Subject: Pocket bait box, 20,000 a year

Hello,

We supply tackle shops and want a small box with a sliding lid for anglers who carry worms or other live bait to the water. The same box should also sell empty for tea and small gifts, so it should look like a natural product.

It goes in a jacket pocket: at most 100 x 55 x 55 mm and 80 g empty, with nothing standing out to catch the lining. Inside we need at least 100 mL, for up to 150 g of worms and damp soil. The lid must come right off, so that people can reach every corner and rinse the box.

Anglers open it with a cold, wet thumb, so the lid should need no more than 5 N, in a dry shop or in damp air by the river. Shut, it must stay shut in the pocket whichever way up it lies. People are rough with it: allow for a thumb pressed down on the lid with 100 N, and for the lid being slammed shut with the same force.

The worms stay in it for a day or two. They need some air, the soil shouldn't trickle out, and nothing on the inside may taint them.

We expect to order 20,000 a year and can pay €2.50 a box, packed. A small workshop for wood and bamboo goods will make it. It has no budget for moulds and nobody to fit lids by hand, so any lid must go into any box.

Could you send us a design we can pass on to them?

Regards,
Purchasing, fishing tackle

# The design

**What the brief comes down to**

The contents weigh only 1.5 N, or 2 N rounded up. The hard cases are a thumb pressing with 100 N, the same force against whatever stops the lid, and damp. A natural board swells across its grain, yet the lid must slide with 5 N or less and still not fall out.

**Design decisions**

1. **Bamboo board, left bare.** Beech would suit the workshop too, but it moves more across the grain. Bamboo swells about 1% between dry and damp air. It is also springy along its fibres, which decision 7 uses. Bare board puts no finish near the worms.

2. **A box of 90 x 50 x 49 mm.** Damp soil at about 1.3 g/mL needs 115 mL for 150 g. With 5.5 mm walls the cavity is 79 x 39 x 39.5 mm, or 122 mL, and the box stays inside the pocket limits.

3. **Four walls standing on a full-size bottom.** A bottom set between the walls would have to fit in two directions. Laid underneath, it is a plain 4 mm rectangle, and all the walls stand on one plane. The heights of the grooves and the front wall are cut from that same edge. Finger joints at the corners would add cuts that a 1.5 N load doesn't need, and cost. Glued butt seams carry it; the slam is to be tested on them.

4. **Grain chosen for damp.** The end walls have their grain across the box, so they hold the lid grooves at a fixed distance. The sides, bottom and lid have theirs lengthwise. The only long seams between boards that swell differently are then the two 39 mm ones under the end walls. At 1% the bottom strains them by 0.4 mm, so they are to be tested over wet soil.

5. **A thick lid with thin tongues.** A 2.2 mm panel sliding below a standing rim would leave a tray that collects soil, and no depth for a thumb grip. A 5.5 mm lid, rebated from above to 2.2 mm tongues, lies flush with the rim and the front.
   - The grooves are 2.5 mm high and 2.4 mm deep, under a 3 mm lip. The tongues have 0.3 mm of play in height.
   - Between the lips the lid has 0.8 mm of side play, 2.1% of its 38.2 mm. Over the tongues it has 1.3 mm.
   - Pushed fully to one side, the other tongue still lies 1.35 mm in its groove.
   - The front wall ends 0.2 mm under the lid. A flat lid clears it in use; one cupped by damp from below may rub, which is to be tested. The lid can also bend down onto it under a hard thumb.

6. **Grooves that run right through.** Stopped grooves would need left and right side walls. Through grooves make both sides the same piece. They would leave two holes in the rear face, so the rear wall has stub tenons that are glued into them.

7. **A catch cut from the lid itself.** A tight fit could hold the lid, but 1% of 42.5 mm is 0.4 mm of growth, so a lid that grips when dry would jam when damp. Magnets mean bought parts and extra gluing, against a €2.50 price. Instead, an L-shaped slit from below frees a leaf of each tongue, 2 mm wide and 22 mm from root to lug. The lug drops into a notch in the groove floor.
   - The lug stands 0.6 mm beyond the groove floor and the notch is 0.8 mm deep, so with the lid shut and centred the leaf is slack.
   - Strain in the groove is 3 x 2 x 0.6 / (2 x 22²) = 0.37% with the lid centred, and 0.62% with it pushed to one side. Bamboo breaks at about 1% or more.
   - With a rigid root and 10 GPa along the grain, the leaf would give 3 x 10,000 x 1.47 / 22³ = 4.1 N/mm. The root yields, so I take 2.4 N/mm, to be tested.
   - The catch peaks at about 0.45 mm of bend: 2 x 2.4 x 0.45 x tan 37.5° ≈ 1.7 N, at friction 0.35. After that the drag is 2 x 2.4 x 0.6 x 0.35 ≈ 1 N until the lugs leave the grooves at 44 mm.
   - The root points to the front, so friction pulls the leaf straight as the lid opens. About 21 mm of solid tongue remains ahead of the slit, near the thumb.

8. **A hollow for the thumb.** A knob would catch in the pocket. A spherical dimple of 8 mm radius, 3.5 mm deep and 13 mm across, gives a front slope to push on and leaves 2 mm of bamboo below. It lies on the centre line, so the push doesn't skew the lid.

**Making the pieces**

At 20,000 a year, with no moulds, everything is crosscut from bought strip and, where needed, routed.

- **Bottom:** crosscut only, from strip as wide as the box.
- **Side walls (40,000):** crosscut, then grooved in one pass of a 2.5 mm disc cutter. The same disc sinks the notch, which takes the cutter's 6 mm radius. The notch is at mid-length, so the two walls stay alike.
- **Rear wall:** crosscut from the same strip as the sides, then tenoned. Its shoulders set the distance between the grooves at the rear, and the front wall's length does at the front, so they are the sizes to watch.
- **Front wall:** crosscut to 39 mm, then routed to 39.3 mm high.
- **Lid:** crosscut, then routed in two holdings. Tongues, lugs, corner lead-ins, eased front edge and dimple are cut from above; slits, rounded edges and the chamfer under the rear edge from below.
- **Bought in:** bamboo strip and waterproof PVA glue. No hardware.

**Assembly**

1. Lay the bottom in a square fixture.
2. Glue on the rear and front walls, flush with its ends.
3. Glue on both side walls, grooves inward, over the rear wall's tenons. Clamp across the end walls.
4. Clear glue from the grooves and let the body cure.
5. Sand the glued box flush and ease the outer edges.
6. Slide the lid in from the front until the lugs drop into their notches. Chamfers of 0.8 mm on its rear end lead it in.

**Check against the brief**

| Target | Verdict |
|---|---|
| 100 x 55 x 55 mm | Met: 90 x 50 x 49 mm |
| 80 g empty | Met: 97.4 cm³ x 0.7 g/cm³ = 68 g |
| 100 mL | Met: 122 mL |
| 150 g of contents | Met for weight: 1.5 N on about 1,400 mm² of glue under the walls, 0.001 MPa; swelling is to be tested, see decision 4 |
| Lid comes right off | Met, after 84.5 mm |
| Nothing stands out | To be tested: flush when upright; turned over, the lid drops 0.3 mm and stands proud |
| 5 N to open | Not yet met: the lid can stick over wet soil. To be tested, also after two days there: about 1.7 N dry, an estimated 4 N at 2.1% swelling |
| Stays shut any way up | To be tested: 1.7 N against a lid weight of 0.12 N |
| 100 N thumb | Bending across the grain is to be worked out, then tested; the 2 mm under the dimple is the thinnest place beneath the thumb |
| 100 N slam | To be tested: 100 N / 467 mm² = 0.21 MPa on average in the rear wall's side seams, more near the top |
| Air, and no soil lost | To be tested: the gap over the front wall is 0.2 x 39 mm, about 8 mm², but 0.5 mm high with the box turned over, and the slits also open to the 0.4 mm gaps beside the lid |
| No taint | No finish is used; the cured glue is to be tested |
| Natural look, also for tea | Met in look: bare bamboo throughout. For loose tea, the food-contact fitness of board and glue is still to be shown |
| Any lid in any box | To be tested: the plays above allow it if the rear wall's shoulders and the front wall's length are held to about 0.1 mm |
| €2.50 | Not costed: the workshop must price it, packed, before release; served by butt seams, like side walls and no hardware |

**Open points of the catch**

- The catch is no latch. Its drag takes about 1 N x 44 mm = 44 mJ, so a drop of some 0.37 m on the front edge can free the 0.12 N lid. A lighter knock can open it a few millimetres. If tests show that knocks in a pocket do so, the lugs must be reshaped to hold harder within the 5 N.
- If the leaves have only a quarter of the stiffness I assume, the lid holds about 0.4 N, still three times its weight.
- The slits open into the cavity, so soil can get in and stiffen the leaves. They need rinsing with the rest of the box, but that comes after opening: the 5 N is also to be tested with soil in them, and if it is exceeded, the slits must be shielded from the cavity.

**A lid that can stick over wet soil**

Left shut for days on wet soil, the lid can swell past 2.1% and stick until it dries, and worms stay in the box for a day or two. Before release, the lid must be made narrower, both between the lips (now 38.2 mm) and over the tongues (now 42.5 mm), and its leaves softer, to suit the swelling measured over wet soil, at the cost of some hold and of wider gaps that soil can pass; both are to be tested on the narrower lid. The model doesn't have these changes yet: it still shows the lid at its present widths, with the stiffer leaves.

design.py (build123d, millimetres) builds the pieces and their assembly, and ends with product, the parts list, where each made piece names the folder of its shop programs. Its other words: bodies: what moves as one, the first standing still; joins: how the copies of a body hold; joints: a tree, each at 0 in the pose drawn; holds_by: the pair that keeps a setting, or hand, or load; stops: copies that meet at the end of a range; followers: pushed along until they touch; order: each copy with the way it comes from, and how far; show: about six seconds of the product at work; comes_out: pulls right out; limbs: a latch, tab or flap that bends as part of its piece; carries: the load of its use; yearly: how many are made in a year; spec: the ratings, loads, sizes and flows of such a product.

FILE: design.py
"""Bamboo bait box: five glued panels and a flush lid that slides out over the front wall (+x)."""

from build123d import *


# Body. The walls stand on the bottom, and the end walls butt between the sides.
LENGTH = 90
WIDTH = 50
WALL = 5.5
WALL_HEIGHT = 45
BOTTOM = 4
HEIGHT = BOTTOM + WALL_HEIGHT
INNER_WIDTH = WIDTH - 2 * WALL  # one plain compartment inside
EDGE_RADIUS = 0.4  # the outer edges are eased when the glued box is sanded flush

# Lid grooves. They run right through, so that both sides are alike
LIP = 3
GROOVE_WIDTH = 2.5
GROOVE_DEPTH = 2.4
GROOVE_Z = WALL_HEIGHT - LIP - GROOVE_WIDTH  # lower flank, on which the lid rides

# Stub tenons of the rear wall, glued into the grooves, whose rear ends they close
GLUE_PLAY = 0.1
TENON_LENGTH = GROOVE_DEPTH - GLUE_PLAY
TENON_THICKNESS = GROOVE_WIDTH - GLUE_PLAY
TENON_Z = GROOVE_Z + GROOVE_WIDTH / 2

# Running clearances
SIDE_PLAY = 0.8  # between the lips, both sides together; takes the lid's swelling in damp air
LIP_PLAY = 0.3  # between the tongues and the lips, all along
FRONT_PLAY = 0.2  # between the lid and the front wall, whose top is cut from the same datum as the grooves
FRONT_HEIGHT = GROOVE_Z - FRONT_PLAY

# Lid, flush with the rim and the front
LID_LENGTH = LENGTH - WALL  # its rear edge stops on the rear wall
LID_THICKNESS = LIP + GROOVE_WIDTH
LID_WIDTH = 42.5  # over the tongues
LID_TOP_WIDTH = INNER_WIDTH - SIDE_PLAY
TONGUE_THICKNESS = GROOVE_WIDTH - LIP_PLAY
TONGUE_RADIUS = 1
LEAD_IN = 0.8  # chamfer on the tongues' rear corners and under the rear edge

# Finger dimple, 13 across
DIMPLE_RADIUS = 8
DIMPLE_DEPTH = 3.5  # 2 of bamboo remain below it
DIMPLE_FROM_FRONT = 16
DIMPLE_X = LID_LENGTH / 2 - DIMPLE_FROM_FRONT

# Places of the walls' middle planes and of the shut lid
SIDE_Y = (WIDTH - WALL) / 2
END_X = (LENGTH - WALL) / 2
LID_X = (LENGTH - LID_LENGTH) / 2
LID_Z = BOTTOM + GROOVE_Z

# Detents that keep the lid shut. A slit from below frees a leaf of each tongue, along the grain,
# and the leaf's lug springs into a notch in the middle of the groove's floor
NOTCH_RADIUS = 6
NOTCH_DEPTH = 0.8
CATCH = 0.6  # the lug stands so far beyond the groove's floor, and the leaf bends as far to let go
LUG_RADIUS = 3
LUG_BLEND = 5
LUG_AHEAD = 1  # of the notch's middle: the lug lies close to its front slope when the lid meets the rear wall
LEAF_WIDTH = 2
LEAF_LENGTH = 22  # from the lug to the root, where the slit ends in a half round
LEAF_TIP = 5  # beyond the lug
SLIT_WIDTH = 2.5
SLIT_DEPTH = TONGUE_THICKNESS + 0.5
LUG_X = LUG_AHEAD - LID_X
LUG_Y = INNER_WIDTH / 2 + GROOVE_DEPTH + CATCH  # its crest
ROOT_X = LUG_X + LEAF_LENGTH
SLIT_X = LUG_X - LEAF_TIP - SLIT_WIDTH / 2  # middle lines of the slit's two legs
SLIT_Y = LID_WIDTH / 2 - LEAF_WIDTH - SLIT_WIDTH / 2


def make_bottom():
    """Full-size panel under all four walls, grain along x."""
    with BuildPart() as bottom:
        with BuildSketch():
            Rectangle(LENGTH, WIDTH)
        extrude(amount=BOTTOM)
        # Eased corners and lower edges
        fillet(bottom.edges() - bottom.edges().group_by(Axis.Z)[-1], EDGE_RADIUS)
    return bottom.part


def make_side_wall():
    """Grain along x, with the lid groove in the +y face."""
    with BuildPart() as side:
        with BuildSketch():
            Rectangle(LENGTH, WALL)
        extrude(amount=WALL_HEIGHT)
        # Eased edges: all but those of the inner face and of the foot
        fillet(side.edges() - side.edges().group_by(Axis.Y)[-1] - side.edges().group_by(Axis.Z)[0], EDGE_RADIUS)
        # Lid groove
        with BuildSketch(Plane.YZ):
            with Locations((WALL / 2, GROOVE_Z)):
                Rectangle(GROOVE_DEPTH, GROOVE_WIDTH, align=(Align.MAX, Align.MIN))
        extrude(amount=LENGTH / 2, both=True, mode=Mode.SUBTRACT)
        # Notch for the lid's lug
        with BuildSketch(Plane.XY.offset(GROOVE_Z)):
            with Locations((0, WALL / 2 - GROOVE_DEPTH - NOTCH_DEPTH + NOTCH_RADIUS)):
                Circle(NOTCH_RADIUS)
        extrude(amount=GROOVE_WIDTH, mode=Mode.SUBTRACT)
    return side.part


def make_rear_wall():
    """Grain along y, with a stub tenon at each end; reaches the rim and stops the lid."""
    with BuildPart() as rear:
        with BuildSketch():
            Rectangle(WALL, INNER_WIDTH)
        extrude(amount=WALL_HEIGHT)
        # Stub tenons
        with BuildSketch(Plane.XY.offset(TENON_Z)):
            Rectangle(WALL, INNER_WIDTH + 2 * TENON_LENGTH)
        extrude(amount=TENON_THICKNESS / 2, both=True)
        # Eased rim
        fillet(rear.edges().group_by(Axis.Z)[-1].sort_by(Axis.X)[0], EDGE_RADIUS)
    return rear.part


def make_front_wall():
    """Grain along y; ends just under the grooves, so that the lid passes over it."""
    with BuildPart() as front:
        with BuildSketch():
            Rectangle(WALL, INNER_WIDTH)
        extrude(amount=FRONT_HEIGHT)
    return front.part


def make_lid():
    """Grain along x, with a tongue and a detent on each long edge and a finger dimple near the front."""
    end = LID_LENGTH / 2
    with BuildPart() as lid:
        with BuildSketch() as outline:
            Rectangle(LID_LENGTH, LID_WIDTH)
            # Lugs
            with Locations((LUG_X, LUG_Y - LUG_RADIUS), (LUG_X, LUG_RADIUS - LUG_Y)):
                Circle(LUG_RADIUS)
            fillet(outline.vertices().filter_by_position(Axis.X, LUG_X - LUG_RADIUS, LUG_X + LUG_RADIUS), LUG_BLEND)
        extrude(amount=LID_THICKNESS)
        # Rounded lower edges of the tongues
        fillet(lid.edges().group_by(Axis.Z)[0] - lid.edges().filter_by(Axis.Y), TONGUE_RADIUS)
        # Lead-ins on the rear corners and under the rear edge
        with BuildSketch() as plan:
            Rectangle(LID_LENGTH, 2 * LUG_Y)
            chamfer(plan.vertices().group_by(Axis.X)[0], LEAD_IN + LUG_Y - LID_WIDTH / 2)
        extrude(amount=LID_THICKNESS, mode=Mode.INTERSECT)
        with BuildSketch(Plane.XZ):
            Polygon((-end, 0), (LEAD_IN - end, 0), (-end, LEAD_IN), align=None)
        extrude(amount=LID_WIDTH / 2, both=True, mode=Mode.SUBTRACT)
        # Rebates over the tongues
        with BuildSketch(Plane.XY.offset(TONGUE_THICKNESS)):
            Rectangle(LID_LENGTH, WIDTH)
            Rectangle(LID_LENGTH, LID_TOP_WIDTH, mode=Mode.SUBTRACT)
        extrude(amount=LID_THICKNESS, mode=Mode.SUBTRACT)
        # Slits that free the leaves
        with BuildSketch():
            for slit_end in (SLIT_X, LUG_Y), (ROOT_X, SLIT_Y):
                SlotArc(Edge.make_line((SLIT_X, SLIT_Y), slit_end), SLIT_WIDTH)
            mirror(about=Plane.XZ)
        extrude(amount=SLIT_DEPTH, mode=Mode.SUBTRACT)
        # Eased front edge
        fillet(lid.edges().group_by(Axis.Z)[-1].sort_by(Axis.X)[-1], EDGE_RADIUS)
        # Finger dimple
        with Locations((DIMPLE_X, 0, LID_THICKNESS - DIMPLE_DEPTH + DIMPLE_RADIUS)):
            Sphere(DIMPLE_RADIUS, mode=Mode.SUBTRACT)
    return lid.part


if __name__ == "__main__":
    side_wall = make_side_wall()
    assembly = Compound(children=[
        Location((0, 0, 0)) * make_bottom(),  # Bottom-1
        Location((-END_X, 0, BOTTOM)) * make_rear_wall(),  # Rear wall-1
        Location((END_X, 0, BOTTOM)) * make_front_wall(),  # Front wall-1
        Location((0, -SIDE_Y, BOTTOM)) * side_wall,  # Side wall-1
        Location((0, SIDE_Y, BOTTOM), (0, 0, 180)) * side_wall,  # Side wall-2
        Location((LID_X, 0, LID_Z)) * make_lid(),  # Lid-1
    ])

BAMBOO = {"material": "bamboo", "finish": "bamboo"}  # sanded and left bare
SIDES = ["Side wall-1", "Side wall-2"]
ENDS = ["Rear wall-1", "Front wall-1"]
LEAVES = [("near leaf", -1, "Side wall-1"), ("far leaf", 1, "Side wall-2")]  # name, side in y, wall

product = {
    "name": "Bamboo box with sliding lid",
    "yearly": 20000,
    "pieces": {
        "Bottom": {"folder": "bottom", **BAMBOO},
        "Side wall": {"folder": "side_wall", **BAMBOO},
        "Rear wall": {"folder": "rear_wall", **BAMBOO},
        "Front wall": {"folder": "front_wall", **BAMBOO},
        "Lid": {"folder": "lid", **BAMBOO},
    },
    "bodies": {"box": ["Bottom-1", *SIDES, *ENDS], "lid": ["Lid-1"]},
    # Waterproof PVA: four seams on the bottom and four corners
    "joins": [
        *[[wall, "Bottom-1", "glue"] for wall in SIDES + ENDS],
        *[[side, end, "glue"] for side in SIDES for end in ENDS],
    ],
    "joints": [
        {"name": "open", "type": "slide", "on": "box", "moves": "lid", "at": [LID_X, 0, LID_Z],
         "axis": [1, 0, 0], "range": [0, LID_LENGTH], "comes_out": True,
         "holds_by": ["Lid-1", "Side wall-1"]},  # a detent in each groove; one is named
    ],
    "limbs": [
        {"name": leaf, "of": "Lid-1", "at": [LID_X + ROOT_X, y * (LID_WIDTH - LEAF_WIDTH) / 2, LID_Z],
         "box": [[SLIT_X, min(y * SLIT_Y, y * WIDTH / 2), 0], [ROOT_X, max(y * SLIT_Y, y * WIDTH / 2), GROOVE_WIDTH]],
         "axis": [0, 0, y], "range": [0, 3]} for leaf, y, _ in LEAVES
    ],
    "followers": [{"joint": leaf, "between": [leaf, wall], "toward": -1} for leaf, _, wall in LEAVES],
    "stops": [{"joint": "open", "at": 0, "between": ["Lid-1", "Rear wall-1"]}],
    "order": [
        {"put": ["Bottom-1"]},
        {"put": ENDS, "from": [0, 0, 1], "travel": 20},
        {"put": ["Side wall-1"], "from": [0, -1, 0], "travel": 20},
        {"put": ["Side wall-2"], "from": [0, 1, 0], "travel": 20},
        {"put": ["Lid-1"], "from": [1, 0, 0], "travel": LENGTH},
    ],
    "show": [
        {"move": {"open": 30}, "seconds": 1},
        {"move": {"open": 70}, "seconds": 2},
        {"move": {"open": 0}, "seconds": 3},
    ],
    "carries": [{"on": ["Bottom-1"], "newtons": 2}],  # full of bait and damp soil
    "spec": {
        "size": [LENGTH, WIDTH, HEIGHT],
        "grams": 68,
        "work": [{"drive": "open", "by": "finger", "out": "open", "travel": LID_LENGTH}],
        "loads": [
            # A thumb pressed hard into the dimple, and the lid slammed on the rear wall
            {"on": "Lid-1", "newtons": 100, "way": [0, 0, -1], "at": [LID_X + DIMPLE_X, 0, HEIGHT - DIMPLE_DEPTH]},
            {"on": "Rear wall-1", "newtons": 100, "way": [-1, 0, 0], "at": [WALL - LENGTH / 2, 0, HEIGHT - LIP]},
        ],
    },
}
